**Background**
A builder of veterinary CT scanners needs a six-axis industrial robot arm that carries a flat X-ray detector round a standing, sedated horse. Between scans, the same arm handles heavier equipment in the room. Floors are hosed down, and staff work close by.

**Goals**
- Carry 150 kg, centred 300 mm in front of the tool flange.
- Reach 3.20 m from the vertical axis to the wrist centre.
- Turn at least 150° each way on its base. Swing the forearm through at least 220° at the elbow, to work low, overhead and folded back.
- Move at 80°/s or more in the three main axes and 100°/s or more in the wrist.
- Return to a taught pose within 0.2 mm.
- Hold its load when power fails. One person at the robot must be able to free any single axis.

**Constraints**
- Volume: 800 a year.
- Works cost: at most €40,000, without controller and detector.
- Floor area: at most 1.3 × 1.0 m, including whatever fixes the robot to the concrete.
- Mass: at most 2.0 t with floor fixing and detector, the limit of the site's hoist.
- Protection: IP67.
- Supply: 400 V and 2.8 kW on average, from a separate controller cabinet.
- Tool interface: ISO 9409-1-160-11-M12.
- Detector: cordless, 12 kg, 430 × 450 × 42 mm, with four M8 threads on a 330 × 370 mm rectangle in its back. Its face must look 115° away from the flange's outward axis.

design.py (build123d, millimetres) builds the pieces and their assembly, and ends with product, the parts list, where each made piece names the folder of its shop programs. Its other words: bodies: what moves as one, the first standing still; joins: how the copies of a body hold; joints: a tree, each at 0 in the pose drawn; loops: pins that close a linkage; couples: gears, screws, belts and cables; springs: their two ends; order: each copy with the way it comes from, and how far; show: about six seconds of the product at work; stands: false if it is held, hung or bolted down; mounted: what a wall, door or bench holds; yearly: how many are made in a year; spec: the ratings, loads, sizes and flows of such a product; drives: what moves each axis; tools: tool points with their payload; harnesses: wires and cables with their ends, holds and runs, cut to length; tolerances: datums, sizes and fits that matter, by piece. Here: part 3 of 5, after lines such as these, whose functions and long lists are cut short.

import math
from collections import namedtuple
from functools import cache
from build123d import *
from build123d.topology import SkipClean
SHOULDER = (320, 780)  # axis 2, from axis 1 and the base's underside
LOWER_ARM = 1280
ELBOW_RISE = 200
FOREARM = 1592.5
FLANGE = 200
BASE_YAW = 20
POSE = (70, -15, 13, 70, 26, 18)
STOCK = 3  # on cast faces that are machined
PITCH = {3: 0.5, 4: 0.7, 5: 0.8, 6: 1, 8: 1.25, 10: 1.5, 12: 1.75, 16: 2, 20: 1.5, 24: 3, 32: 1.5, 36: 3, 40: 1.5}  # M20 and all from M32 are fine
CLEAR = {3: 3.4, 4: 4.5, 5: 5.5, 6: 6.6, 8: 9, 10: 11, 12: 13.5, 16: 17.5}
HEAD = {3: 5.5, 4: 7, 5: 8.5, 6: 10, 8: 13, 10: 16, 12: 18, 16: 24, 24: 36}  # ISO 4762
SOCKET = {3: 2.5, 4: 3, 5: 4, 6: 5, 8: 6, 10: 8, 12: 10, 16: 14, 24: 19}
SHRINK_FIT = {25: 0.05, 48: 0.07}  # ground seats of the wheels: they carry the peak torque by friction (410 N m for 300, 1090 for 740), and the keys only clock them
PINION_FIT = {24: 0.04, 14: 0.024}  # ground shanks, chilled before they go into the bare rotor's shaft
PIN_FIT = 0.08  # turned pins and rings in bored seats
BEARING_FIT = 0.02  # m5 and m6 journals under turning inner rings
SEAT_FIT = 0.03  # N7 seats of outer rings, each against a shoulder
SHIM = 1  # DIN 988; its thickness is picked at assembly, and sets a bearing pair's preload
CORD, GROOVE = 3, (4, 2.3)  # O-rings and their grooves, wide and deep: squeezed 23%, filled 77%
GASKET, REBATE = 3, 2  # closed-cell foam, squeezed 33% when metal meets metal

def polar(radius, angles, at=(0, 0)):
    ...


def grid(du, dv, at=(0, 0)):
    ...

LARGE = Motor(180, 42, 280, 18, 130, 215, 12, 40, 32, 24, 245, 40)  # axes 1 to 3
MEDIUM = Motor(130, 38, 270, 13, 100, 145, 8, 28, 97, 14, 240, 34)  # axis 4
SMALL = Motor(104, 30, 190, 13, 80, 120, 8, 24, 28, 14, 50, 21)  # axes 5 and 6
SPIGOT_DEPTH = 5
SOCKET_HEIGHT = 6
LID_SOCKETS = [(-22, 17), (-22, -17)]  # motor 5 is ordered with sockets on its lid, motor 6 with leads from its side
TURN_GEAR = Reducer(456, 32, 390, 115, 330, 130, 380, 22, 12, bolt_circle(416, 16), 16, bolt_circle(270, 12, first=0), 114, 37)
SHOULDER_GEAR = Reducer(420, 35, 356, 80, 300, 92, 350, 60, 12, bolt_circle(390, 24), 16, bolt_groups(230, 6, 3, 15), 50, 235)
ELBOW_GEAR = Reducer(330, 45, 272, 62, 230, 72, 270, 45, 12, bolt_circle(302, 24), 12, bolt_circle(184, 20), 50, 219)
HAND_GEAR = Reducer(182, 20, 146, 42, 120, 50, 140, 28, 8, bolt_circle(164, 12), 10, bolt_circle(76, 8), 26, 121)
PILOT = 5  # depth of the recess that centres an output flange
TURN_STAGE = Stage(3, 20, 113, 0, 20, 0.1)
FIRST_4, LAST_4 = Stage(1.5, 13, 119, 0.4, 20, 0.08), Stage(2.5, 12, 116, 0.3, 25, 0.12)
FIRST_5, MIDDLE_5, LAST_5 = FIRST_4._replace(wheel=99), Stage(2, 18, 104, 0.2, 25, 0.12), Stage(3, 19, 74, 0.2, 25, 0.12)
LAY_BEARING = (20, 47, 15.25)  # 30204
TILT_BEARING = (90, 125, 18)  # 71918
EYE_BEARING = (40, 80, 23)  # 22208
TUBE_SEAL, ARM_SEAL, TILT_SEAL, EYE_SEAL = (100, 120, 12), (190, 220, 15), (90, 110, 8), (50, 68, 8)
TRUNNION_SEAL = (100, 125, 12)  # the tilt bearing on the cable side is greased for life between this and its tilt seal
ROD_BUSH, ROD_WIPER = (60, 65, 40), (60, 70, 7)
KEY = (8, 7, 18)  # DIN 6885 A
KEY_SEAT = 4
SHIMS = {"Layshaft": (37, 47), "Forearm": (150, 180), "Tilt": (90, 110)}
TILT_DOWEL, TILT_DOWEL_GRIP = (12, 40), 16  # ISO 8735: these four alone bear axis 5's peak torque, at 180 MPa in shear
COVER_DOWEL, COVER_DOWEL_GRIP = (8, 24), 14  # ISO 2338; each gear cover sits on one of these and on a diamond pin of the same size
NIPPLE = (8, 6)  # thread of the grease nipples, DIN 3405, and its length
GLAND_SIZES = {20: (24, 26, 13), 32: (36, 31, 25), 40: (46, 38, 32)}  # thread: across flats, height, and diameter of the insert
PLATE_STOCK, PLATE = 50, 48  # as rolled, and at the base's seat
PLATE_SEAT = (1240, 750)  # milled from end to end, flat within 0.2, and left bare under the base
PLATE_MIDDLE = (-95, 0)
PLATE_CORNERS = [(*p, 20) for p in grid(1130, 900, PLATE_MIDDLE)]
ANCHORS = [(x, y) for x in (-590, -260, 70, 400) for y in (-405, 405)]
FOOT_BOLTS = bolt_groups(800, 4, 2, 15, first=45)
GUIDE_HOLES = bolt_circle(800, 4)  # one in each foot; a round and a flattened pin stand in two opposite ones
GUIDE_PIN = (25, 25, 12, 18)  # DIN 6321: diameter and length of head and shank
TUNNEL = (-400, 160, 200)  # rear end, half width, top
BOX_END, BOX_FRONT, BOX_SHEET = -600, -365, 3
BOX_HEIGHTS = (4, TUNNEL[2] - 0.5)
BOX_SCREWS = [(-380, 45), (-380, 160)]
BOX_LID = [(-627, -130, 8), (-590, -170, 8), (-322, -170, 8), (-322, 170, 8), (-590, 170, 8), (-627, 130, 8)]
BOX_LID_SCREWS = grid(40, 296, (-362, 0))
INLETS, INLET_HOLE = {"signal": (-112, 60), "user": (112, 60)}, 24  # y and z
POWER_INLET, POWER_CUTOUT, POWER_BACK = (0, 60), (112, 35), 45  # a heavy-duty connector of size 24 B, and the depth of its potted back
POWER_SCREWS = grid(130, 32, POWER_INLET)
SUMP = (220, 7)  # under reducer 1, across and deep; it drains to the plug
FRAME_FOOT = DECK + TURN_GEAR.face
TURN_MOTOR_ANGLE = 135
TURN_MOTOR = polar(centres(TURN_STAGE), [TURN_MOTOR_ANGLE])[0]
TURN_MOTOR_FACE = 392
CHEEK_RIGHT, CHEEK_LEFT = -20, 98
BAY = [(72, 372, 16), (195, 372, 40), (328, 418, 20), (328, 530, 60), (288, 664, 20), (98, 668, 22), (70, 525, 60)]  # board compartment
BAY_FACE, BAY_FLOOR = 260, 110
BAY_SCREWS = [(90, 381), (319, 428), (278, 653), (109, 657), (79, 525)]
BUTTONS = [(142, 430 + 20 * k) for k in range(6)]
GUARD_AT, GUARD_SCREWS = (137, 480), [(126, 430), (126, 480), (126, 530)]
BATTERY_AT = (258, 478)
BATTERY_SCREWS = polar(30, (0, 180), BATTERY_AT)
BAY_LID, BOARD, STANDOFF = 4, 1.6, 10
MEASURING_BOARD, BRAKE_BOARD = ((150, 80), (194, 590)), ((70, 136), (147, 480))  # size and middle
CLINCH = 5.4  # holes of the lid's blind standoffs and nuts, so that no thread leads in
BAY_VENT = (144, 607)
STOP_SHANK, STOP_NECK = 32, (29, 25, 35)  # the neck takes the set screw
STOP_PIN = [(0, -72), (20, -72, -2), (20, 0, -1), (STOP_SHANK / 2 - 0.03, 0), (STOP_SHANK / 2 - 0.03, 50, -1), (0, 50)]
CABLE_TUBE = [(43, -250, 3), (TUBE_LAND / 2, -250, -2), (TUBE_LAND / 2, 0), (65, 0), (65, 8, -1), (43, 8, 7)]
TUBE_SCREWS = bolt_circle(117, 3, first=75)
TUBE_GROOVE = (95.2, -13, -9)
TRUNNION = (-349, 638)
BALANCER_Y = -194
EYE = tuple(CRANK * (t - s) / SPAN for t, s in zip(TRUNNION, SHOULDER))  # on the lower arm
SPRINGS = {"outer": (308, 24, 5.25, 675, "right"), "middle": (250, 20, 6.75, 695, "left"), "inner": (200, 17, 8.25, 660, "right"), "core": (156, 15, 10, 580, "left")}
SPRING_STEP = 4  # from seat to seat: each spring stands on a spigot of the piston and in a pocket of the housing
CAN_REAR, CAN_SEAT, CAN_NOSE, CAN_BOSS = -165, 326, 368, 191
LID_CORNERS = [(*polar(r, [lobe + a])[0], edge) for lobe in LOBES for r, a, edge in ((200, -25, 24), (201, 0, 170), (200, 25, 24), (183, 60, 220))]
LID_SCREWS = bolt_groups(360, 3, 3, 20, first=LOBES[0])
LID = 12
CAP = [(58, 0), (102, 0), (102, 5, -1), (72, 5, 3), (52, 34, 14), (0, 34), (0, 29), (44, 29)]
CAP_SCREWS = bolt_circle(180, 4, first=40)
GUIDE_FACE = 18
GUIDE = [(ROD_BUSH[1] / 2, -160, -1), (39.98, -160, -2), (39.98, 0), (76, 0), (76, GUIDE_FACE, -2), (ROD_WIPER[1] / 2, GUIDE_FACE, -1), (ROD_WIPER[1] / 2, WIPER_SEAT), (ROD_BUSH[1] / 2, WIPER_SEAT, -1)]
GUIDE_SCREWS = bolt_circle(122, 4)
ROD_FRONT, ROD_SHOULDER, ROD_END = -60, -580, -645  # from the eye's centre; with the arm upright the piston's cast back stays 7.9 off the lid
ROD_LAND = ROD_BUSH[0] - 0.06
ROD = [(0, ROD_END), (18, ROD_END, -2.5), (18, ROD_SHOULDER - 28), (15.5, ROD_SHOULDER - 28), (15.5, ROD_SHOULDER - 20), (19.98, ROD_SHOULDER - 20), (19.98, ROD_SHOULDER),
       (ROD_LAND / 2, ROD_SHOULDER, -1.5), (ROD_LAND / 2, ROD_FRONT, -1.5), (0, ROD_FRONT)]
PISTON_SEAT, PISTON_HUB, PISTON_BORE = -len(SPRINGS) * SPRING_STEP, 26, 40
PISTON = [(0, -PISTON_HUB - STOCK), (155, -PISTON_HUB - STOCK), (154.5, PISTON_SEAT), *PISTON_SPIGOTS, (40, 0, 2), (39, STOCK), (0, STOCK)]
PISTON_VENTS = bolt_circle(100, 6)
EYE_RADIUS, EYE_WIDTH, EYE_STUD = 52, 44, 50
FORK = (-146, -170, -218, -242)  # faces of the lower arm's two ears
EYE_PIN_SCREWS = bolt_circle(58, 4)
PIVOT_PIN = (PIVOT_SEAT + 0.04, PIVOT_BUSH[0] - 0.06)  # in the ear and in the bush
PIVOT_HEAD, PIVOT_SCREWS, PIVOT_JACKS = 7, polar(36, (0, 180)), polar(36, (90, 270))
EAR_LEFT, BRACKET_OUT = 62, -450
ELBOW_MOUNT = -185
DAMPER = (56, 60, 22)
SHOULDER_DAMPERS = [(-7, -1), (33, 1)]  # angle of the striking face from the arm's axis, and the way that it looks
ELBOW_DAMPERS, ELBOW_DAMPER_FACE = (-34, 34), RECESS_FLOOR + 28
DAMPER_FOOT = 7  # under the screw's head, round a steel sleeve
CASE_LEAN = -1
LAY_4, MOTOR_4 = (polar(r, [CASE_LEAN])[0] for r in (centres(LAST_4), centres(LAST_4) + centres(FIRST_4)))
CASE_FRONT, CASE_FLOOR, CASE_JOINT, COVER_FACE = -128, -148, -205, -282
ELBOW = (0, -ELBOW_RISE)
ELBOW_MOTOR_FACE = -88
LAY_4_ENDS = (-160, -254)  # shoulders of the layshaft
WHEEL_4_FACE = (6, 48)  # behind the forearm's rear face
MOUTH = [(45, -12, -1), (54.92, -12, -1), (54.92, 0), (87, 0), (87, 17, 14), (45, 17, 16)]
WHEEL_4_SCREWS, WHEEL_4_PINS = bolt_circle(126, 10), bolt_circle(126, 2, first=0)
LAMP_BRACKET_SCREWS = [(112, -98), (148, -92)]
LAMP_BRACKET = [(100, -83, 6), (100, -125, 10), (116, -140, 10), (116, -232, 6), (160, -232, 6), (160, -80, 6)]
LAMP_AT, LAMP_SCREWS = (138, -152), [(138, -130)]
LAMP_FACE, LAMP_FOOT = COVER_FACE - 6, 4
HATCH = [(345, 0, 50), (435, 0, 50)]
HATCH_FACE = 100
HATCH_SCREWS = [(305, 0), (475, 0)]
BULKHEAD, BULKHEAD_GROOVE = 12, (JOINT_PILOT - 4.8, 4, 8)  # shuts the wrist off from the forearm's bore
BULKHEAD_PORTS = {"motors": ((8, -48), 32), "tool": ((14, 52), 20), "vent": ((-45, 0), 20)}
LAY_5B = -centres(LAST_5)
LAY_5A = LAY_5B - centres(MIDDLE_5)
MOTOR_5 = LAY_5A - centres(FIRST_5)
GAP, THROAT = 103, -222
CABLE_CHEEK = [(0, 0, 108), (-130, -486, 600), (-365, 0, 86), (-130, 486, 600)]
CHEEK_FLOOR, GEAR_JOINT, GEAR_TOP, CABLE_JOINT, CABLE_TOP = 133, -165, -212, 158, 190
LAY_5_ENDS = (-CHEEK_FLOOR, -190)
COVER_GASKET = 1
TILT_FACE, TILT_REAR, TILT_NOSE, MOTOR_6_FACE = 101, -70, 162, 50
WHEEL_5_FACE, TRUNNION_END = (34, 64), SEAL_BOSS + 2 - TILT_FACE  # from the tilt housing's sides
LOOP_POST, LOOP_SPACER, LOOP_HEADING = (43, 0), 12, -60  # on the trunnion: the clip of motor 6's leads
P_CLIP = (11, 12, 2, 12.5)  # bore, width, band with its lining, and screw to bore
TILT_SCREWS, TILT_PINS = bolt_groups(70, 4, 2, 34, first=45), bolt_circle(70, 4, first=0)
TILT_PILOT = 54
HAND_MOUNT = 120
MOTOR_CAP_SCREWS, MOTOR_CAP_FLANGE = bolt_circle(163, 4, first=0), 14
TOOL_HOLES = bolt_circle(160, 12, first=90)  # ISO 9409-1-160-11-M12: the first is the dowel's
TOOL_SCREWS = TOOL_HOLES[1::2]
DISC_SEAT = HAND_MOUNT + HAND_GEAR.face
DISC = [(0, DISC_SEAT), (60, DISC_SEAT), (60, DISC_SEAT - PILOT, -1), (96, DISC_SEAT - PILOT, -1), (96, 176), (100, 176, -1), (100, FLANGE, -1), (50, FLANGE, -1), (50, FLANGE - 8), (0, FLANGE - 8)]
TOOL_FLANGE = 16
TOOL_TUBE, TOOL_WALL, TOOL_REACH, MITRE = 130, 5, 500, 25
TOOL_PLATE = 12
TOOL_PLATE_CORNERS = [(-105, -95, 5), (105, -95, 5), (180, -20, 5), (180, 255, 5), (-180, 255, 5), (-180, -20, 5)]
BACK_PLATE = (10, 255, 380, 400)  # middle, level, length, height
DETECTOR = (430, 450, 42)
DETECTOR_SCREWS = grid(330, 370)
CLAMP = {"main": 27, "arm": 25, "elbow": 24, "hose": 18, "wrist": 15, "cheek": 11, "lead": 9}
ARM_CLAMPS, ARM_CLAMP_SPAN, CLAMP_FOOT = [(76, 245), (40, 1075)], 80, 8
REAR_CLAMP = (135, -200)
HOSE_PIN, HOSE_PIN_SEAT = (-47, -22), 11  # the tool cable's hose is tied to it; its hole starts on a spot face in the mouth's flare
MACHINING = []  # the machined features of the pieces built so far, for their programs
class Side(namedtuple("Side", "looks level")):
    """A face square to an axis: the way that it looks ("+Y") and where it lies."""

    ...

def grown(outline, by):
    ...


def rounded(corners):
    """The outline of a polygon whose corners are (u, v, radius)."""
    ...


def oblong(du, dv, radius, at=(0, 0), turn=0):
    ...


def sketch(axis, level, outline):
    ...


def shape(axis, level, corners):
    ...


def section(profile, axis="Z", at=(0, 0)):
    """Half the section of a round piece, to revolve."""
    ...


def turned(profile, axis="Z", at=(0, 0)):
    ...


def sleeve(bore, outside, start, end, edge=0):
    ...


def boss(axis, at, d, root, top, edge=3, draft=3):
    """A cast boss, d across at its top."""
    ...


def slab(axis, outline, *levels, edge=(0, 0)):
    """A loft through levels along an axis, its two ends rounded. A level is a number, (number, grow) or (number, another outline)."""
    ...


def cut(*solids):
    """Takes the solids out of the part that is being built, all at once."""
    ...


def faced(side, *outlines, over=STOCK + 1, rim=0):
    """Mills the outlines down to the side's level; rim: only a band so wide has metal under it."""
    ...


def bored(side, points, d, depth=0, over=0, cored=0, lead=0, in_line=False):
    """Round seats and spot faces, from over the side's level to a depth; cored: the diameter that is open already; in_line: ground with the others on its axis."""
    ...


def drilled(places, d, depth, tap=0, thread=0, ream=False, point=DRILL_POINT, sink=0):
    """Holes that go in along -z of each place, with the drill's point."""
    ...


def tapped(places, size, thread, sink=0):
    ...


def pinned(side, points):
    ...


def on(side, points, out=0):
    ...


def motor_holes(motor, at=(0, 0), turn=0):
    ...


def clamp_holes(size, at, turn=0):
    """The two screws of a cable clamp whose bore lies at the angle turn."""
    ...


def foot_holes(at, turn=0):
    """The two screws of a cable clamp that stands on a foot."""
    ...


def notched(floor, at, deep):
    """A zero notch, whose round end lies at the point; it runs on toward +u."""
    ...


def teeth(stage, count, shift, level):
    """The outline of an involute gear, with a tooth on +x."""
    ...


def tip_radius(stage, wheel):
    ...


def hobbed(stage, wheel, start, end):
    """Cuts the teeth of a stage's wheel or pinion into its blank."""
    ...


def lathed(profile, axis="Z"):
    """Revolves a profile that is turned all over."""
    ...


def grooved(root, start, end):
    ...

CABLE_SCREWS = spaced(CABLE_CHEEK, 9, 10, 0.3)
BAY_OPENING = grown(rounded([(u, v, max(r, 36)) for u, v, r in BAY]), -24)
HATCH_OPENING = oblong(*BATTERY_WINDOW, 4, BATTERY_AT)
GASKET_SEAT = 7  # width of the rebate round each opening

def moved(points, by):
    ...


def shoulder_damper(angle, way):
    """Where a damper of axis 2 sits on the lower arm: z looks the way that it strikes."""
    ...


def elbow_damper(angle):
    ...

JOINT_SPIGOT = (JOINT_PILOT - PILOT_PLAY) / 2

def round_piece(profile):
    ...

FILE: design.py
def layshaft(stage, steps, toothed, keyed):
    """steps: (diameter, end) from the first bearing's shoulder on; the step toothed is the pinion, the step keyed carries a wheel."""
    journal, long, ends = (LAY_BEARING[0] + BEARING_FIT) / 2, 15, [0] + [end for _, end in steps]
    profile = [(d / 2, z) for k, (d, _) in enumerate(steps) for z in ends[k:k + 2]]
    with BuildPart() as shaft:
        lathed([(0, -long), (journal, -long, -1), (journal, 0), *profile, (journal, ends[-1]), (journal, ends[-1] + long, -1), (0, ends[-1] + long)])
        hobbed(stage, False, *ends[toothed:toothed + 2])
        middle, reach = sum(ends[keyed:keyed + 2]) / 2, (KEY[2] - KEY[0]) / 2
        faced(Side("+X", round(steps[keyed][0]) / 2 - KEY_SEAT), [(0, middle - reach, KEY[0] / 2), (0, middle + reach, KEY[0] / 2)], over=KEY_SEAT + 0.1)
    return shaft.part


LAY_SEATS = {"4": (25, 68, 94), "5A": (25, 0, 26), "5B": (48, 32, 55)}  # diameter, start and end of each layshaft's wheel seat
SHRUNK = {name: d + SHRINK_FIT[d] for name, (d, _, _) in LAY_SEATS.items()}


def make_layshaft_4():
    return layshaft(LAST_4, [(25, 22), (2 * tip_radius(LAST_4, False), 68), (SHRUNK["4"], 94)], 1, 2)


def make_layshaft_5a():
    return layshaft(MIDDLE_5, [(SHRUNK["5A"], 26), (31, 33), (2 * tip_radius(MIDDLE_5, False), 55), (26, 57)], 2, 0)


def make_layshaft_5b():
    return layshaft(LAST_5, [(26, 2), (2 * tip_radius(LAST_5, False), 32), (SHRUNK["5B"], 55), (26, 57)], 1, 2)


def keyed_wheel(stage, bore, hub, face):
    """hub and face: from and to, along its layshaft."""
    tip = tip_radius(stage, True)
    with BuildPart() as wheel:
        lathed([(bore / 2, hub[0], -1), (bore / 2 + 9, hub[0]), (bore / 2 + 9, face[0]), (tip, face[0]), (tip, face[1]), (bore / 2 + 9, face[1]), (bore / 2 + 9, hub[1]), (bore / 2, hub[1], -1)])
        hobbed(stage, True, *face)
        top = bore / 2 + KEY[1] - KEY_SEAT + 0.3
        MACHINING.append(dict(kind="keyway", w=KEY[0], to=top, start=hub[0], end=hub[1]))
        with BuildSketch(Plane.XY.offset(hub[0])):
            Rectangle(top, KEY[0], align=(Align.MIN, Align.CENTER))
        extrude(amount=hub[1] - hub[0], mode=Mode.SUBTRACT)
    return wheel.part


def make_first_wheel_4():
    return keyed_wheel(FIRST_4, LAY_SEATS["4"][0], (68, 92), (72, 90))


def make_first_wheel_5():
    return keyed_wheel(FIRST_5, LAY_SEATS["5A"][0], (2, 26), (5, 23))


def make_middle_wheel_5():
    return keyed_wheel(MIDDLE_5, LAY_SEATS["5B"][0], (32, 55), (34, 53))


def make_forearm_wheel():
    """z runs backward from the forearm's rear face; through a shim, the wheel also preloads the bearings."""
    tip, (near, far) = tip_radius(LAST_4, True), WHEEL_4_FACE
    with BuildPart() as wheel:
        lathed([(43, -PILOT, -2), (49.98, -PILOT, -1), (49.98, 0), (74.9, 0), (74.9, SHIM), (84, SHIM), (84, near), (tip, near), (tip, far), (50, far), (50, 90, -2), (43, 90, -2)])
        hobbed(LAST_4, True, near, far)
        counterbored(Side("+Z", far), WHEEL_4_SCREWS, 10, far)
        pinned(Side("-Z", 0), WHEEL_4_PINS)
    return wheel.part


def counterbored(side, points, size, through):
    drilled(on(side, points), CLEAR[size], through + 1)
    bored(side, points, HEAD[size] + 2, size + 1, cored=CLEAR[size])


def make_tilt_wheel():
    """z runs outward from the tilt housing's side face. Once it is screwed on, its ground dowel holes guide a last pass of the reamer in the housing's."""
    tip, shoulder, journal = tip_radius(LAST_5, True), CHEEK_FLOOR - TILT_FACE, (TILT_BEARING[0] + BEARING_FIT) / 2
    near, far = WHEEL_5_FACE
    with BuildPart() as wheel:
        lathed([(0, -PILOT), (TILT_PILOT / 2 - 0.02, -PILOT, -1), (TILT_PILOT / 2 - 0.02, 0), (journal, 0, -1.5), (journal, shoulder), (50, shoulder), (50, near), (tip, near), (tip, far), (0, far)])
        hobbed(LAST_5, True, near, far)
        counterbored(Side("+Z", far), TILT_SCREWS, 10, far)
        drilled(on(Side("+Z", far), TILT_PINS), TILT_DOWEL[0], far + 2, ream=True)
    return wheel.part


def make_tilt_trunnion():
    shoulder, journal = CHEEK_FLOOR - TILT_FACE + SHIM, (TILT_BEARING[0] + BEARING_FIT) / 2
    land, end = TRUNNION_SEAL[0] / 2, Side("+Z", TRUNNION_END)
    with BuildPart() as trunnion:
        lathed([(23, -PILOT, -1), (TILT_PILOT / 2 - 0.02, -PILOT, -1), (TILT_PILOT / 2 - 0.02, 0), (journal, 0, -1.5), (journal, shoulder), (land, shoulder, -1.5), (land, TRUNNION_END, -1), (23, TRUNNION_END, 2)])
        counterbored(end, TILT_SCREWS, 10, TRUNNION_END)
        tapped(on(end, [LOOP_POST]), 5, 13)
    return trunnion.part


def make_wrist_bulkhead():
    """z = 0 lies on the extender's spigot."""
    with BuildPart() as disc:
        lathed([(0, 0), (JOINT_SPIGOT, 0, -1), (JOINT_SPIGOT, BULKHEAD, -1), (0, BULKHEAD)])
        grooved(*BULKHEAD_GROOVE)
        for port, size in BULKHEAD_PORTS.values():
            tapped(on(Side("-Z", 0), [port]), size, BULKHEAD + 3)
    return disc.part


def make_tool_disc():
    with BuildPart() as disc:
        lathed(DISC)
        counterbored(Side("+Z", FLANGE - 8), HAND_GEAR.out_holes, 10, FLANGE - 8 - DISC_SEAT)
        drilled(on(Side("+Z", FLANGE), TOOL_HOLES[1:]), 10.2, FLANGE - DISC_SEAT + PILOT + 1, 12, 18)
        drilled(on(Side("+Z", FLANGE), TOOL_HOLES[:1]), 12, 16, ream=True)
        notched(Side("+Z", FLANGE - 10), (99, 0), 11)
    return disc.part


def make_stop_pin():
    with BuildPart() as pin:
        lathed(STOP_PIN)
        grooved(*STOP_NECK)
    return pin.part


def make_cable_tube():
    with BuildPart() as tube:
        lathed(CABLE_TUBE)
        grooved(*TUBE_GROOVE)
        drilled(on(Side("+Z", 8), TUBE_SCREWS), CLEAR[6], 9)
    return tube.part


def make_cable_mouth():
    with BuildPart() as mouth:
        lathed(MOUTH)
        seat, pin = Side("+Z", HOSE_PIN_SEAT), [(HOSE_PIN[0], -HOSE_PIN[1])]
        bored(seat, pin, 6, over=7)
        drilled(on(seat, pin), 5, HOSE_PIN_SEAT - 1, ream=True)
    return mouth.part


def make_pivot_pin():
    """z runs outward from the outer face of its ear. Two screws hold it, two more jack it out, and grease reaches the bush through it."""
    seat, journal = (d / 2 for d in PIVOT_PIN)
    head, middle = Side("+Z", PIVOT_HEAD), -EAR_LEFT - 12
    with BuildPart() as pin:
        lathed([(0, -EAR_LEFT - 24), (journal, -EAR_LEFT - 24, -1.5), (journal, -EAR_LEFT), (seat, -EAR_LEFT, -1), (seat, 0), (44, 0), (44, PIVOT_HEAD, -2), (0, PIVOT_HEAD)])
        drilled(on(head, PIVOT_SCREWS), CLEAR[6], PIVOT_HEAD + 1)
        tapped(on(head, PIVOT_JACKS), 8, PIVOT_HEAD + 3)
        drilled(on(head, [(0, 0)]), 6.8, PIVOT_HEAD - middle + 3, NIPPLE[0], NIPPLE[1] + 2)
        drilled(on(Side("+Y", journal), [(0, middle)]), 4, journal)
    return pin.part


def make_eye_pin():
    shank = (EYE_BEARING[0] + BEARING_FIT) / 2
    with BuildPart() as pin:
        lathed([(0, FORK[3] - FORK[0]), (shank, FORK[3] - FORK[0], -2), (shank, 0), (37, 0), (37, 8, -1), (21, 8), (21, 13, -2), (0, 13)])
        drilled(on(Side("+Z", 8), EYE_PIN_SCREWS), CLEAR[6], 9)
        tapped(on(Side("-Z", FORK[3] - FORK[0]), [(0, 0)]), 12, 18)  # it is drawn in by this
    return pin.part


def make_eye_sleeve():
    return round_piece(sleeve(EYE_BEARING[0] + 0.1, EYE_SEAL[0], 0, (FORK[1] - FORK[2] - EYE_BEARING[2]) / 2 - 0.12, -1))


def make_eye_ring():
    return round_piece(sleeve(EYE_SEAL[1], EYE_BEARING[1] - SEAT_FIT + PIN_FIT, 0, (EYE_WIDTH - EYE_BEARING[2]) / 2, -1))


def rod_eye_casting():
    half = EYE_WIDTH / 2 + STOCK
    with BuildPart() as eye:
        revolve(section([(31, -half), (EYE_RADIUS - 1, -half), (EYE_RADIUS, 0), (EYE_RADIUS - 1, half), (31, half), (30, 0)], "Y"), Axis.Y)
        add(turned([(0, ROD_FRONT - EYE_STUD - STOCK - 1), (21.5, ROD_FRONT - EYE_STUD - STOCK), (21.5, -40), (0, -40)], "X"))
    return eye.part


EYE_PORT = Rot(0, -135, 0) * Side("+X", EYE_RADIUS).place()  # the nipple over the bearing's grease groove
EYE_STUD_CUT = [(0, ROD_FRONT - EYE_STUD), (18, ROD_FRONT - EYE_STUD, -2.5), (18, ROD_FRONT - 8), (15.5, ROD_FRONT - 8), (15.5, ROD_FRONT), (24, ROD_FRONT)]


def make_rod_eye():
    with BuildPart() as eye:
        add(rod_eye_casting())
        revolve(section([*EYE_STUD_CUT, (24, -130), (0, -130)], "X"), Axis.X, mode=Mode.SUBTRACT)
        open_side = Side("-Y", -EYE_WIDTH / 2)
        for side in (Side("+Y", EYE_WIDTH / 2), open_side):
            bored(side, [(0, 0)], 2 * EYE_RADIUS + 4, over=STOCK + 1, cored=58)
        bored(open_side, [(0, 0)], EYE_SEAL[1], EYE_WIDTH + 0.5, cored=58)
        bored(open_side, [(0, 0)], EYE_BEARING[1] - SEAT_FIT, (EYE_WIDTH + EYE_BEARING[2]) / 2, cored=68, lead=1)
        tapped([EYE_PORT], NIPPLE[0], 10)
    return eye.part

def make_piston_rod():
    with BuildPart() as rod:
        lathed(ROD)
        with Locations((0, 0, ROD_FRONT)):
            Cylinder(18, EYE_STUD + 3, align=(Align.CENTER, Align.CENTER, Align.MAX), mode=Mode.SUBTRACT)
            Cylinder((36 - PITCH[36]) / 2, EYE_STUD + 12, align=(Align.CENTER, Align.CENTER, Align.MAX), mode=Mode.SUBTRACT)
    return rod.part


def make_piston():
    with BuildPart() as piston:
        revolve(section(PISTON), Axis.Z)
        for side in (Side("+Z", 0), Side("-Z", -PISTON_HUB)):
            bored(side, [(0, 0)], 68, over=STOCK + 1)
        drilled(on(Side("+Z", 0), PISTON_VENTS), CLEAR[6], PISTON_HUB + STOCK + 1)
        bored(Side("+Z", 0), [(0, 0)], PISTON_BORE, PISTON_HUB + 0.5, lead=1)
    return piston.part


def make_rod_guide():
    with BuildPart() as guide:
        lathed(GUIDE)
        counterbored(Side("+Z", GUIDE_FACE), GUIDE_SCREWS, 10, GUIDE_FACE)
    return guide.part


def coil_spring(name):
    outside, wire = SPRINGS[name][:2]
    with BuildPart() as spring:
        revolve(section(sleeve(outside - 2 * wire, outside, 0, SPRING_FITTED)), Axis.Z)
    return spring.part


def make_outer_spring():
    return coil_spring("outer")


def make_middle_spring():
    return coil_spring("middle")


def make_inner_spring():
    return coil_spring("inner")


def make_core_spring():
    return coil_spring("core")


def make_balancer_cap():
    with BuildPart() as cap:
        lathed(CAP)
        drilled(on(Side("+Z", 5), CAP_SCREWS), CLEAR[10], 6)
    return cap.part


def make_damper():
    """z = 0 lies on its seat."""
    with BuildPart() as damper:
        add(slab("Z", oblong(*DAMPER[:2], 6), 0, (DAMPER[2], -1), edge=(0, 3)))
        cut(turned([(0, -1), (5.05, -1), (5.2, DAMPER_FOOT), (7, DAMPER_FOOT), (7.3, DAMPER[2]), (0, DAMPER[2])]))
        cut(*[slab("Z", oblong(10.5, 12.5, 2, (17 * i, 18 * j)), 0, (DAMPER[2] - 5, -0.5)) for i in (-1, 0, 1) for j in (-1, 0, 1) if i or j])  # cored from below
    return damper.part


def make_keypad():
    """Six brake release keys on one silicone strip; each sinks into its hole in the lid, and its stem presses a switch."""
    with BuildPart() as keys:
        extrude(sketch("Z", 0, [(*BUTTONS[0], 11), (*BUTTONS[-1], 11)]), 1.5, dir=(0, 0, -1))
        add([boss("Z", p, 9, -1, -7, 1.5) for p in BUTTONS] + [boss("Z", p, 5, -1, BAY_LID + STANDOFF - 5.5, 0.5) for p in BUTTONS])
    return keys.part


def make_button_guard():
    """z = 0 lies on the lid."""
    with BuildPart() as guard:
        add(slab("Z", oblong(40, 146, 16, GUARD_AT), 0, (-10, -0.5), edge=(0, 2)))
        cut(slab("Z", oblong(35, 141, 13.5, GUARD_AT), 0, (-7.5, -0.4)))
        add([boss("Z", p, 17.4, -8, -1.4, 0, 1) for p in BUTTONS] + [boss("Z", p, 8, -8, 0, 0, 1) for p in GUARD_SCREWS])
        cut(*[boss("Z", p, 13.6, 1, -11, 0, 1) for p in BUTTONS], *[boss("Z", p, CLEAR[4], 1, -11, 0, 1) for p in GUARD_SCREWS])
    return guard.part


# ======== sheet and plate


def blanked(side, thickness, outline, holes=(), windows=()):
    """A flat piece that lies on a side. holes: (points, diameter)."""
    MACHINING.append(dict(kind="blank", side=side, thickness=thickness, outline=outline, holes=holes, windows=windows))
    axis = side.looks[1]
    extrude(sketch(axis, side.level, outline), thickness, dir=side.normal)
    tools = [side.place(p) * turned(sleeve(0, d, 0, thickness)) for points, d in holes for p in points]
    tools += [Solid.extrude(sketch(axis, side.level, w), side.normal * thickness) for w in windows]
    if tools:
        cut(*tools)


def make_floor_plate():
    with BuildPart() as plate:
        blanked(Side("+Z", 0), PLATE_STOCK, rounded(PLATE_CORNERS))
        seat = Side("+Z", PLATE)
        faced(seat, oblong(*PLATE_SEAT, 42, PLATE_MIDDLE), over=PLATE_STOCK - PLATE + 0.5, rim=PLATE_SEAT[1] / 2)
        tapped(on(seat, FOOT_BOLTS), 24, PLATE + 6)
        drilled(on(seat, GUIDE_HOLES[::2]), GUIDE_PIN[2], PLATE + 2, ream=True)
        drilled(on(Side("+Z", PLATE_STOCK), ANCHORS), 22, PLATE_STOCK + 1)
    return plate.part


def make_connector_box():
    t, half, front, (low, high) = BOX_SHEET, TUNNEL[1], BOX_FRONT, BOX_HEIGHTS
    with BuildPart() as box:
        extrude(shape("Z", low, [(front, half), (BOX_END + t, half, t), (BOX_END + t, -half, t), (front, -half), (front, -half - t), (BOX_END, -half - t, 2 * t), (BOX_END, half + t, 2 * t), (front, half + t)]),
                high - low, dir=(0, 0, 1))
        cut(*[turned(sleeve(0, CLEAR[6], -200, 200), "Y", p) for p in BOX_SCREWS], *[turned(sleeve(0, INLET_HOLE + 0.5, BOX_END - 1, BOX_END + 4), "X", p) for p in INLETS.values()])
        cut(slab("X", oblong(*POWER_CUTOUT, 2, POWER_INLET), BOX_END - 1, BOX_END + 4))
        tapped(on(Side("-X", BOX_END), POWER_SCREWS), 4, t + 3)
    return box.part


def make_box_lid():
    with BuildPart() as lid:
        blanked(Side("+Z", TUNNEL[2]), BOX_SHEET, rounded(BOX_LID), [(BOX_LID_SCREWS, CLEAR[6])])
    return lid.part


def board_holes(board):
    (wide, high), middle = board
    return grid(wide - 10, high - 10, middle) + polar(min(wide, high) / 2 - 5, (90, 270) if wide > high else (0, 180), middle)


def make_bay_lid():
    outside = Side("+Y", BAY_FACE + BAY_LID)
    with BuildPart() as lid:
        blanked(Side("+Y", BAY_FACE), BAY_LID, rounded(BAY), [(BAY_SCREWS, CLEAR[6]), (BUTTONS, 13.5)], [HATCH_OPENING])
        drilled(on(outside, GUARD_SCREWS + BATTERY_SCREWS + board_holes(MEASURING_BOARD) + board_holes(BRAKE_BOARD)), CLINCH, BAY_LID + 3, ream=True)
        tapped(on(outside, [BAY_VENT]), 20, BAY_LID + 3)
    return lid.part


def make_battery_hatch():
    side = [(28, -32, 5), (28, -10, 3), (37, -6, 5), (37, 6, 5), (28, 10, 3), (28, 32, 5)]  # with an ear for its screw
    outline = rounded([(BATTERY_AT[0] + s * u, BATTERY_AT[1] + s * v, r) for s in (1, -1) for u, v, r in side])
    with BuildPart() as hatch:
        blanked(Side("+Y", BAY_FACE + BAY_LID), BAY_LID, outline, [(BATTERY_SCREWS, CLEAR[4])])
        faced(Side("-Y", BAY_FACE + BAY_LID + REBATE), grown(HATCH_OPENING, GASKET_SEAT), over=REBATE)
    return hatch.part


def gasket(side, opening):
    """As cut; it lies on the floor of its rebate."""
    with BuildPart() as foam:
        blanked(side, GASKET, grown(opening, GASKET_SEAT - 0.5), windows=[grown(opening, 0.5)])
    return foam.part


def make_bay_gasket():
    return gasket(Side("+Y", BAY_FACE - REBATE), BAY_OPENING)


def make_hatch_gasket():
    return gasket(Side("-Y", BAY_FACE + BAY_LID + REBATE), HATCH_OPENING)


def make_wrist_gasket():
    with BuildPart() as flat:
        blanked(Side("+Y", CABLE_JOINT), COVER_GASKET, grown(CABLE_CHEEK, -0.5), [(CABLE_SCREWS, 7)], [grown(CABLE_CHEEK, -17.5)])
    return flat.part


def make_cap_gasket():
    with BuildPart() as flat:
        blanked(Side("+Z", 0), COVER_GASKET, oblong(179, 179, 89), [(MOTOR_CAP_SCREWS, 7)], [oblong(143, 143, 71)])
    return flat.part


def make_forearm_gasket():
    (rear, _, radius), (front, _, _) = HATCH
    outline = oblong(front - rear + 2 * radius - 1, 2 * radius - 1, radius - 1, ((rear + front) / 2, 0))
    with BuildPart() as flat:
        blanked(Side("+Y", HATCH_FACE), COVER_GASKET, outline, [(HATCH_SCREWS, 7)], [grown(outline, -19)])
    return flat.part


def make_balancer_lid():
    with BuildPart() as lid:
        blanked(Side("-X", CAN_REAR), LID, rounded(LID_CORNERS), [(LID_SCREWS, CLEAR[12]), ([(0, 0)], 110)])
        tapped(on(Side("-X", CAN_REAR - LID), [(u, -v) for u, v in CAP_SCREWS]), 10, LID + 3)
    return lid.part


def make_forearm_hatch():
    with BuildPart() as hatch:
        blanked(Side("+Y", HATCH_FACE + COVER_GASKET), BAY_LID, HATCH, [(HATCH_SCREWS, CLEAR[6])])
    return hatch.part


def make_lamp_bracket():
    with BuildPart() as bracket:
        blanked(Side("-X", COVER_FACE), COVER_FACE - LAMP_FACE, rounded(LAMP_BRACKET), [(LAMP_BRACKET_SCREWS, CLEAR[6])])
        tapped(on(Side("-X", LAMP_FACE), clamp_holes("wrist", REAR_CLAMP) + LAMP_SCREWS), 6, 8)
    return bracket.part


def circuit_board(board):
    with BuildPart() as card:
        with BuildSketch():
            Rectangle(*board[0])
            with Locations(*board_holes((board[0], (0, 0)))):
                Circle(1.6, mode=Mode.SUBTRACT)
        extrude(amount=BOARD)
    return card.part


def make_measuring_board():
    return circuit_board(MEASURING_BOARD)


def make_brake_board():
    return circuit_board(BRAKE_BOARD)


# ======== the detector's welded bracket


def make_tool_flange():
    """Mates with ISO 9409-1-160-11-M12."""
    with BuildPart() as flange:
        lathed([(40, -6, -1), (49.97, -6, -1), (49.97, 0), (100, 0, -1), (100, TOOL_FLANGE, -1), (40, TOOL_FLANGE, -1)])
        drilled(on(Side("+Z", TOOL_FLANGE), TOOL_SCREWS), CLEAR[12], TOOL_FLANGE + 1)
        drilled(on(Side("+Z", TOOL_FLANGE), TOOL_HOLES[:1]), 12, TOOL_FLANGE + 2, ream=True)
    return flange.part


def make_tool_tube():
    long = TOOL_REACH - FLANGE - TOOL_FLANGE
    with BuildPart() as tube:
        with BuildSketch():
            Circle(TOOL_TUBE / 2)
            Circle(TOOL_TUBE / 2 - TOOL_WALL, mode=Mode.SUBTRACT)
        extrude(amount=long + TOOL_TUBE)
        split(bisect_by=Plane((0, 0, long), z_dir=Vector(0, 0, 1).rotate(Axis.X, -MITRE)), keep=Keep.BOTTOM)
    return tube.part


def make_tool_plate():
    with BuildPart() as plate:
        blanked(Side("+X", 0), TOOL_PLATE, rounded(TOOL_PLATE_CORNERS))
    return plate.part


def make_back_plate():
    middle, level, long, high = BACK_PLATE
    with BuildPart() as plate:
        blanked(Side("+Z", level), TOOL_PLATE, oblong(long, high, 8, (middle, 0)), [(moved(DETECTOR_SCREWS, (middle, 0)), CLEAR[8])], [oblong(130, 230, 15, (middle - 95, 0))])
    return plate.part


def make_tool_gusset():
    level = BACK_PLATE[1]
    with BuildPart() as gusset:
        blanked(Side("+Y", -TOOL_PLATE / 2), TOOL_PLATE, rounded([(0, level, 2), (-120, level, 2), (-120, level - 12, 2), (-12, level - 120, 2), (0, level - 120, 2)]))
    return gusset.part


# ======== bought parts


def ring(bore, outside, width, start=0):
    return turned(sleeve(bore, outside, start, start + width))


def cap_screw(size, length):
    """ISO 4762."""
    with BuildPart() as screw:
        revolve(section([(0, -length), (size / 2, -length, -0.5), (size / 2, 0), (HEAD[size] / 2, 0), (HEAD[size] / 2, size, -size / 10), (0, size)]), Axis.Z)
        with BuildSketch(Plane.XY.offset(size)):
            RegularPolygon(SOCKET[size] / 2, 6, major_radius=False)
        extrude(amount=-0.55 * size, mode=Mode.SUBTRACT)
    return screw.part


def hexagon(bore, across, height):
    with BuildPart() as nut:
        with BuildSketch():
            RegularPolygon(across / 2, 6, major_radius=False)
            Circle(bore / 2, mode=Mode.SUBTRACT)
        extrude(amount=height)
    return nut.part


def screw_plug(length=14, head=5):
    """M20 x 1.5; the captive ring under its head is left out"""
    with BuildPart() as plug:
        revolve(section([(0, -length), (10, -length, -1), (10, 0), (13, 0), (13, head, -1), (0, head)]), Axis.Z)
        with BuildSketch(Plane.XY.offset(head)):
            RegularPolygon(5, 6, major_radius=False)
        extrude(amount=-6, mode=Mode.SUBTRACT)
    return plug.part


def grease_nipple():
    """DIN 3405 A, funnel type."""
    with BuildPart() as nipple:
        add([ring(2.5, *NIPPLE, -NIPPLE[1]), hexagon(5, 10, 3)])
    return nipple.part


def standoff():
    """Self-clinching and blind; z = 0 is the lid's inner face. The hexagon that sinks into the sheet is left out"""
    return turned([(0, -BAY_LID), (CLINCH / 2 + 0.03, -BAY_LID), (CLINCH / 2 + 0.03, 0), (CLINCH / 2 - 0.03, 0), (CLINCH / 2 - 0.03, STANDOFF), (1.5, STANDOFF), (1.5, 3), (0, 3)])


def blind_nut():
    """Self-clinching, M4; z = 0 is the lid's inner face."""
    return turned([(2, -1.4), (CLINCH / 2 + 0.03, -1.4), (CLINCH / 2 + 0.03, 0), (4, 0), (4, 9, -0.5), (0, 9), (0, 8), (2, 8)])


def o_ring(bore):
    return Solid.make_torus((bore + CORD) / 2, CORD / 2)


def shim(name):
    """In the middle of its tolerances, D12 and d12."""
    return ring(SHIMS[name][0] + 0.2, SHIMS[name][1] - 0.2, SHIM)


def bush(size, flange=None):
    """As sold: its seat squeezes it to size."""
    bore, outside = size[0] / 2, (size[1] + PIN_FIT) / 2
    if not flange:
        return ring(2 * bore, 2 * outside, size[2])
    end = flange[1] - size[2]
    return turned([(bore, end), (outside, end, -0.5), (outside, 0), (flange[0] / 2, 0), (flange[0] / 2, flange[1]), (bore, flange[1], -0.5)])


def ring_groove(bore, start=0):
    """The groove in a unit's mounting face."""
    return ring(bore + CORD - GROOVE[0], bore + CORD + GROOVE[0], GROOVE[1], start)


def cable_gland(size, bundle):
    """Its rubber insert shows in the cap's mouth, and has a hole for each cable; these are drawn as one that fits the bundle"""
    across, high, insert = GLAND_SIZES[size]
    with BuildPart() as gland:
        revolve(section([(insert / 2, -8), (size / 2, -8, -0.5), (size / 2, 0), (size / 2 - 0.4, 0), (size / 2 - 0.4, high, 2.5), (insert / 2, high), (insert / 2, high - 2),
                         (bundle / 2, high - 2), (bundle / 2, high - 16), (insert / 2, high - 16)]), Axis.Z)
        add([hexagon(size - 2, across, 7), Pos(0, 0, high - 17) * hexagon(size - 2, across, 11)])
    return gland.part


def guide_pin(flattened=False):
    """DIN 6321 B or, flattened across x, C; z = 0 is its shoulder."""
    head, high, shank, long = GUIDE_PIN
    radius = (head - 0.015) / 2
    with BuildPart() as pin:
        revolve(section([(0, -long), ((shank + 0.02) / 2, -long, -1), ((shank + 0.02) / 2, 0), (radius, 0), (radius, high - 6), (radius - 1.6, high), (0, high)]), Axis.Z)
        if flattened:
            extrude(shape("Z", -long, [(9, 0), (2.5, radius), (-2.5, radius), (-9, 0), (-2.5, -radius), (2.5, -radius)]), long + high, dir=(0, 0, 1), mode=Mode.INTERSECT)
    return pin.part


def diamond_pin():
    """Its m6 shank is pressed in; its f7 head is relieved across x, so it only keeps a cover from turning; z = 0 is the joint face"""
    d, long = COVER_DOWEL
    radius, high = (d - 0.02) / 2, long - COVER_DOWEL_GRIP
    with BuildPart() as pin:
        revolve(section([(0, -1), (radius, -1), (radius, high - 2), (radius - 0.8, high), (0, high)]), Axis.Z)
        extrude(shape("Z", -1, [(3, 0), (0.8, radius), (-0.8, radius), (-3, 0), (-0.8, -radius), (0.8, -radius)]), high + 1, dir=(0, 0, 1), mode=Mode.INTERSECT)
        add(ring(0, d + 0.015, COVER_DOWEL_GRIP - 1, -COVER_DOWEL_GRIP))
    return pin.part


def rod_wiper():
    """Metal-cased, with a sealing lip inward and a wiping lip outward; z = 0 lies on its seat."""
    inner, outer, width = ROD_LAND / 2, ROD_WIPER[1] / 2, ROD_WIPER[2]
    return turned([(inner + 1, 0), (outer, 0), (outer, width), (inner + 2.5, width), (inner + 0.8, width + 3), (inner, width + 3), (inner, width + 2), (inner + 1, width - 2), (inner, 2), (inner, 1)])


def power_socket():
    """Bulkhead housing of size 24 B with its two locking levers, its insert and its potted back; z = 0 is the outside of the panel."""
    with BuildPart() as socket:
        add([slab("Z", oblong(140, 43, 4), 0, 4), slab("Z", oblong(120, 42, 5), 3, 29), slab("Z", grown(oblong(*POWER_CUTOUT, 4), -1), -POWER_BACK, 1)])
        add([slab("Z", oblong(26, 52, 4, (s * 48, 0)), 16, 24) for s in (1, -1)])
        cut(slab("Z", oblong(*POWER_CUTOUT, 3), 20, 30), *[turned(sleeve(0, CLEAR[4], -1, 5), "Z", p) for p in moved(POWER_SCREWS, (-POWER_INLET[0], -POWER_INLET[1]))])
    return socket.part


def bearing_rings(size, slope, balls=False):
    """The outer ring, and the inner ring with its rollers or balls; the raceway widens by slope toward z = 0."""
    bore, outside, width = size
    middle, roller = (bore + outside) / 4, (outside - bore) / 8
    short = width - 0.5 * bool(slope)
    with BuildPart() as inner:
        revolve(section([(bore / 2, 0, -0.5), (middle - 0.7 * roller + slope, 0), (middle - 0.7 * roller - slope, short), (bore / 2, short, -0.5)]), Axis.Z)
        with PolarLocations(middle, int(2.2 * middle / roller)), Locations(Pos(0, 0, width / 2) * Rot(0, -math.degrees(math.atan(2 * slope / width)), 0)):
            if balls:
                Sphere(roller - 0.05)
            else:
                Cylinder(roller - 0.02 - slope / 25, 0.65 * width)
    return turned([(middle + roller + slope, 0), (outside / 2, 0, -0.5), (outside / 2, width, -0.5), (middle + roller - slope, width)]), inner.part


def lip_seal(size):
    """DIN 3760; the open side is at z = 0."""
    inner, outer, width = size[0] / 2, size[1] / 2, size[2]
    return turned([(outer, 0), (outer, width), (inner + 1, width), (inner, width / 3), (inner, 1), (inner + 3, 1), (inner + 3, width - 2.5), (outer - 2.5, width - 2.5), (outer - 2.5, 0)])


def octagon(square, corner):
    half = square / 2
    return [(*tuple(Vector(u, v).rotate(Axis.Z, a))[:2], 4) for a in (0, 90, 180, 270) for u, v in ((half, half - corner), (half - corner, half))]


def servo_motor(m):
    """Case, stator, rotor, bearing, brake and resolver of one motor: z = 0 is its flange face, the sockets look along +x."""
    room, shaft, head = 0.43 * m.square, m.shaft / 2, 0.74 * m.length
    seat, wall = 1.9 * shaft, 0.64 * m.length
    with BuildPart() as case:
        extrude(sketch("Z", 0, oblong(m.square, m.square, m.square / 8)), m.flange, dir=(0, 0, 1))
        extrude(shape("Z", m.flange, octagon(m.square - 4, m.corner - 3)), head - m.flange, dir=(0, 0, 1))
        add(slab("Z", rounded(octagon(m.square, m.corner)), head, m.length - 7))
        add(slab("Z", rounded(octagon(m.square - 2, m.corner - 1)), m.length - 7, m.length, edge=(0, 2)))
        add(ring(0, m.spigot - 0.04, SPIGOT_DEPTH, -SPIGOT_DEPTH))
        grooves = [slab("X", oblong(m.square / 16, head - m.flange - 30, 2, (s * m.square / 5.5, (head + m.flange) / 2)), m.square / 2 - 4.5, m.square) for s in (1, -1)]
        cut(*[g.rotate(Axis.Z, a) for g in grooves for a in (90, 180, 270)])
        if m is SMALL:
            add(slab("Z", [(*p, 12) for p in LID_SOCKETS], m.length - 1, m.length + SOCKET_HEIGHT, edge=(0, 1)))
        else:  # two bands of cooling ribs
            cut(*[slab("X", oblong(m.square / 40, head - m.flange - 30, 1, (s * k * m.square / 22, (head + m.flange) / 2)), 0.47 * m.square - 2, m.square) for s in (1, -1) for k in (1, 2, 3, 4)])
        add(slab("X", [(s * m.socket_gap / 2, m.socket_at, m.socket_gap / 2 - 1) for s in (1, -1)], m.square / 2 - 6, m.square / 2 + SOCKET_HEIGHT, edge=(0, 2)))
        add([boss("Z", (0.9 * u, 0.9 * v), m.square / 20, m.length - 1, m.length + 3, 1, 0) for u, v, _ in octagon(m.square, m.corner)])
        cut(turned([(0, -10), (shaft + 0.2, -10), (shaft + 0.2, 4), (seat, 4), (seat, 18), (room, 18), (room, wall), (seat, wall), (seat, wall + 14), (room, wall + 14), (room, m.length - 6), (0, m.length - 6)]))
        cut(ring_groove(m.spigot + 4), *[turned(sleeve(0, CLEAR[m.screw], 0, m.flange), "Z", p) for p in motor_holes(m)])
    stack = (32, wall - 14)
    stator = turned([(0.6 * room, stack[0]), (0.66 * room, stack[0]), (0.66 * room, 21, 3), (0.92 * room, 21, 3), (0.92 * room, stack[0]), (room, stack[0]), (room, stack[1]),
                     (0.92 * room, stack[1]), (0.92 * room, wall - 3, 3), (0.66 * room, wall - 3, 3), (0.66 * room, stack[1]), (0.6 * room, stack[1])])
    socket = 1.7 * m.bore - m.reach
    rotor = turned([(0, socket), (m.bore / 2, socket), (m.bore / 2, -m.reach), (shaft, -m.reach, -1), (shaft, stack[0]), (0.6 * room - 0.8, stack[0]), (0.6 * room - 0.8, stack[1]),
                    (shaft, stack[1]), (shaft, m.length - 10), (0, m.length - 10)])
    return (case.part, stator, rotor, ring(m.shaft + 0.04, 2 * seat, 14), ring(m.shaft + 0.5, 1.7 * room, 0.14 * m.length, wall + 14), ring(m.shaft + 0.6, 2.2 * m.shaft, 18, m.length - 24))


def motor_bearing_places(m):
    return [Pos(0, 0, 4), Pos(0, 0, 0.64 * m.length)]


def reducer_sizes(g):
    """Radius of the case's bore, width of a main bearing, and the levels of the carrier's two plates."""
    wide = round(g.output / 15)
    return 0.53 * g.output, wide, 4 - g.back + 0.6 * wide, g.front - 8


def reducer(g):
    """Case, carrier, main bearing, seal, cycloid disc and crankshaft of one reducer; its teeth and pins are not drawn."""
    bore, wide, rear, front = reducer_sizes(g)
    orbit = (g.bore / 2 + bore - wide) / 2
    post = 0.3 * (bore - wide - g.bore / 2)
    with BuildPart() as case:
        revolve(section([(bore, -g.back), (g.spigot / 2 - 0.02, -g.back, -1), (g.spigot / 2 - 0.02, 0), (g.flange / 2, 0, -1), (g.flange / 2, g.thick, -1), (g.body / 2, g.thick), (g.body / 2, g.front, -2), (bore, g.front)]), Axis.Z)
        cut(ring_groove(g.spigot + 4), *[turned(sleeve(0, CLEAR[g.screw], 0, g.thick), "Z", p) for p in g.case_holes])
    with BuildPart() as carrier:
        revolve(section([(g.bore / 2, front - wide), (bore - wide - 0.02, front - wide), (bore - wide - 0.02, front), (g.output / 2 - 0.02, front), (g.output / 2 - 0.02, g.face, -1), (g.bore / 2, g.face)]), Axis.Z)
        add([ring(g.bore, 2 * (bore - wide - 0.02), wide, rear)] + [turned(sleeve(0, 2 * post, rear, front), "Z", p) for p in polar(orbit, (60, 180, 300))])
        if g is TURN_GEAR:
            cut(ring_groove(SUMP[0] + 10, g.face - GROOVE[1]))
        else:
            add(ring(0, g.bore, 4, g.face - 6))
        cut(*[turned(sleeve(0, g.out_screw, g.face - 1.9 * g.out_screw, g.face), "Z", p) for p in g.out_holes], *[turned(sleeve(0, 1.2 * post, rear, rear + wide), "Z", p) for p in polar(orbit, (0, 120, 240))])
    thick = (front - rear - 2 * wide) / 2
    with BuildPart() as disc:
        add(ring(g.bore + 0.4 * post, 2 * bore - 1, thick - 1.2, 0.6))
        cut(*[turned(sleeve(0, 2 * post + 2 * (k % 2), 0, thick), "Z", p) for k, p in enumerate(polar(orbit, range(0, 360, 60)))])
    planet = min(orbit - sun_radius(g) - 0.3, bore - orbit - 1)
    crank = turned([(0, 4 - g.back), (planet, 4 - g.back), (planet, rear - 0.5), (0.6 * post, rear - 0.5), (0.6 * post, rear + wide), (post, rear + wide), (post, front - wide), (0, front - wide)], "Z", (orbit, 0))
    return case.part, carrier.part, ring(2 * (bore - wide), 2 * bore, wide), ring(0.988 * g.output, 2 * bore, 7, front + 1), disc.part, crank


def sun_radius(g):
    bore, wide, _, _ = reducer_sizes(g)
    return g.bore / 2 + 12 if g is TURN_GEAR else max(g.bore / 2 - wide + 1, g.bore / 3)


def reducer_places(g):
    """Of its main bearings, discs and crankshafts."""
    _, wide, rear, front = reducer_sizes(g)
    return [Pos(0, 0, rear), Pos(0, 0, front - wide)], [Pos(0, 0, rear + wide), Pos(0, 0, (rear + front) / 2)], [Rot(0, 0, a) for a in (0, 120, 240)]


def input_gear(g, motor, behind):
    """The reducer's own pinion, shrunk into the shaft of a motor whose flange lies so far behind the mounting face."""
    end, rear = motor.reach - behind, reducer_sizes(g)[2]
    shank = (motor.bore + PINION_FIT[motor.bore]) / 2
    return turned([(0, end - 1.5 * motor.bore), (shank, end - 1.5 * motor.bore, -1), (shank, end), (sun_radius(g), end), (sun_radius(g), rear - 0.5, -1), (0, rear - 0.5)])


def centre_gear():
    """The hollow input gear of reducer 1."""
    with BuildPart() as gear:
        extrude(teeth(TURN_STAGE, TURN_STAGE.wheel, 0, -68), 22, dir=(0, 0, 1))
        add(turned(sleeve(0, 2 * sun_radius(TURN_GEAR), -50, reducer_sizes(TURN_GEAR)[2] - 0.05)))
        _, wide, rear, _ = reducer_sizes(TURN_GEAR)
        add([turned(sleeve(0, TURN_GEAR.bore - 0.06, -50, 30)), ring(0, TURN_GEAR.bore + 4, 4, rear + wide + 0.05)])
        cut(ring(0, TURN_GEAR.bore - 10, 200, -100), ring(150, 300, 10, -56))
    return gear.part


def cable_clamp(size, tapped_block=False, foot=False):
    """A split block clamp with two screws, through the block or into its foot; its bore lies along x. Both halves and their lining are drawn as one"""
    bore = CLAMP[size]
    with BuildPart() as clamp:
        add(slab("Z", oblong(26, bore + 32, 4), 0, 2 * clamp_height(size)))
        if foot:
            add(slab("Z", oblong(26, ARM_CLAMP_SPAN + 16, 4), 0, CLAMP_FOOT))
        holes = foot_holes((0, 0), 90) if foot else clamp_holes(size, (0, 0))
        cut(turned(sleeve(0, bore, -20, 20), "X", (0, clamp_height(size))), *[turned(sleeve(0, 6 if tapped_block or foot else CLEAR[6], -1, 60), "Z", p) for p in holes])
    return clamp.part


def p_clip():
    """DIN 3016-1: z = 0 lies under its tab, and its bore along x."""
    bore, width, band, reach = P_CLIP
    middle = (reach, bore / 2 + band)
    with BuildPart() as clip:
        add([slab("Z", oblong(width - 1, reach + 5, 2, (0, reach / 2 - 3.5)), 0, band), turned(sleeve(0, bore + 2 * band, -width / 2, width / 2), "X", middle)])
        cut(turned(sleeve(0, bore, -width, width), "X", middle), ring(0, CLEAR[5], band))
    return clip.part


def clamp_height(size):
    return CLAMP[size] / 2 + 7


def clamp_screw(size, thread=12):
    return 6, 5 * int((2 * clamp_height(size) + thread) / 5)


def panel_socket(d, shank=22):
    """z = 0 is the outside of the panel."""
    return turned([(0, -shank), (d / 2, -shank, -1), (d / 2, 0), (d / 2 + 6, 0), (d / 2 + 6, 4), (d / 2, 4), (d / 2, 24, -1), (d / 2 - 3, 24), (d / 2 - 3, 8), (0, 8)])


def lamp_body():
    """z = 0 lies on its bracket; the lamp looks along x."""
    with BuildPart() as lamp:
        add(turned(sleeve(0, 22, -22, 42, -1.5), "X", (0, 13)))
        add(slab("Z", oblong(20, 40, 4, (0, -11)), 0, LAMP_FOOT))
        cut(turned(sleeve(0, CLEAR[6], -1, 6), "Z", (0, -22)))
    return lamp.part


def detector():
    """z = 0 is its back."""
    with BuildPart() as panel:
        add(slab("Z", oblong(*DETECTOR[:2], 10), 0, DETECTOR[2], edge=(3, 3)))
        add(slab("Z", oblong(92, 92, 6, (-95, -50)), -40, 1, edge=(3, 0)))
        cut(slab("Z", oblong(DETECTOR[0] - 36, DETECTOR[1] - 36, 4), DETECTOR[2] - 1, DETECTOR[2] + 1), turned(sleeve(34, 84, -41, -30), "Z", (-95, -50)))
        cut(*[turned(sleeve(0, 8, -1, 16), "Z", p) for p in DETECTOR_SCREWS])
    return panel.part


# ======== places

BASE = Pos(0, 0, PLATE) * Rot(0, 0, BASE_YAW)
FRAME = BASE * Rot(0, 0, POSE[0])
ARM = FRAME * Pos(SHOULDER[0], 0, SHOULDER[1]) * Rot(0, POSE[1], 0)
HOUSING = ARM * Pos(0, 0, LOWER_ARM) * Rot(0, POSE[2], 0) * Pos(0, 0, ELBOW_RISE)
TUBE = HOUSING * Rot(POSE[3], 0, 0)
WRIST = TUBE * Pos(FOREARM, 0, 0)
TILT = WRIST * Rot(0, POSE[4], 0)
HAND = TILT * Rot(POSE[5], 0, 0)
TOOL = HAND * Pos(TOOL_REACH, 0, 0) * Rot(0, -MITRE, 0)
PULL = (FRAME.inverse() * ARM * Pos(EYE[0], 0, EYE[1])).position - Vector(TRUNNION[0], 0, TRUNNION[1])
CAN = FRAME * Pos(TRUNNION[0], BALANCER_Y, TRUNNION[1]) * Rot(0, -math.degrees(math.atan2(PULL.Z, PULL.X)), 0)
ROD_AT = CAN * Pos(PULL.length, 0, 0)
SPRING_FEET = [PULL.length + ROD_SHOULDER + PISTON_SEAT + SPRING_STEP * k for k in range(len(SPRINGS))]
SPRING_FITTED = round(CAN_SEAT - SPRING_FEET[0], 2)


def at(link, looks, level, point=(0, 0), turn=0):
    return link * Side(looks, level).place(point, turn=turn)


def all_at(link, looks, level, points):
    return [at(link, looks, level, p) for p in points]


def dowel_pair(link, looks, level, points):
    """The places of two pins, with x along the line between them."""
    run = Vector(points[1]) - Vector(points[0])
    return [at(link, looks, level, p, math.degrees(math.atan2(run.Y, run.X))) for p in points]


def in_mesh(stage, wheel_angle, toward):
    """The angle of a pinion that lies in the direction toward from its wheel."""
    return toward + 180 - (180 - stage.wheel * (toward - wheel_angle)) / stage.pinion


TURN_4 = in_mesh(LAST_4, POSE[3], CASE_LEAN)
TURN_5B = in_mesh(LAST_5, -POSE[4], 180)
TURN_5A = in_mesh(MIDDLE_5, TURN_5B, 180)
LAY = {"4": at(HOUSING, "-X", LAY_4_ENDS[0], LAY_4, TURN_4), "5A": at(WRIST, "-Y", LAY_5_ENDS[0], (LAY_5A, 0), TURN_5A), "5B": at(WRIST, "-Y", LAY_5_ENDS[0], (LAY_5B, 0), TURN_5B)}
LAY_BEARINGS = [place * end for (name, place), ends in zip(LAY.items(), (LAY_4_ENDS, LAY_5_ENDS, LAY_5_ENDS)) for end in (Rot(180, 0, 0), Pos(0, 0, ends[0] - ends[1]))]
MOTORS = {1: at(FRAME, "+Z", TURN_MOTOR_FACE, TURN_MOTOR, TURN_MOTOR_ANGLE + 180), 2: at(FRAME, "+Y", CHEEK_LEFT, SHOULDER, 180), 3: at(HOUSING, "+Y", ELBOW_MOTOR_FACE, ELBOW),
          4: at(HOUSING, "+X", CASE_FRONT, MOTOR_4, CASE_LEAN - 90), 5: at(WRIST, "+Y", -GAP, (MOTOR_5, 0), 180), 6: at(TILT, "-X", MOTOR_6_FACE)}
MOTOR_OF = {1: LARGE, 2: LARGE, 3: LARGE, 4: MEDIUM, 5: SMALL, 6: SMALL}
GEARS = {1: at(FRAME, "-Z", FRAME_FOOT), 2: at(FRAME, "-Y", CHEEK_RIGHT, SHOULDER), 3: at(HOUSING, "-Y", ELBOW_MOUNT, ELBOW), 6: at(TILT, "+X", HAND_MOUNT)}
CARRIERS = {1: at(BASE, "-Z", FRAME_FOOT), 2: at(ARM, "-Y", CHEEK_RIGHT), 3: at(ARM, "-Y", ELBOW_MOUNT, (0, LOWER_ARM)), 6: at(HAND, "+X", HAND_MOUNT)}
GEAR_OF = {1: TURN_GEAR, 2: SHOULDER_GEAR, 3: ELBOW_GEAR, 6: HAND_GEAR}

DAMPERS = [ARM * shoulder_damper(*d) for d in SHOULDER_DAMPERS] + [ARM * elbow_damper(a) for a in ELBOW_DAMPERS]
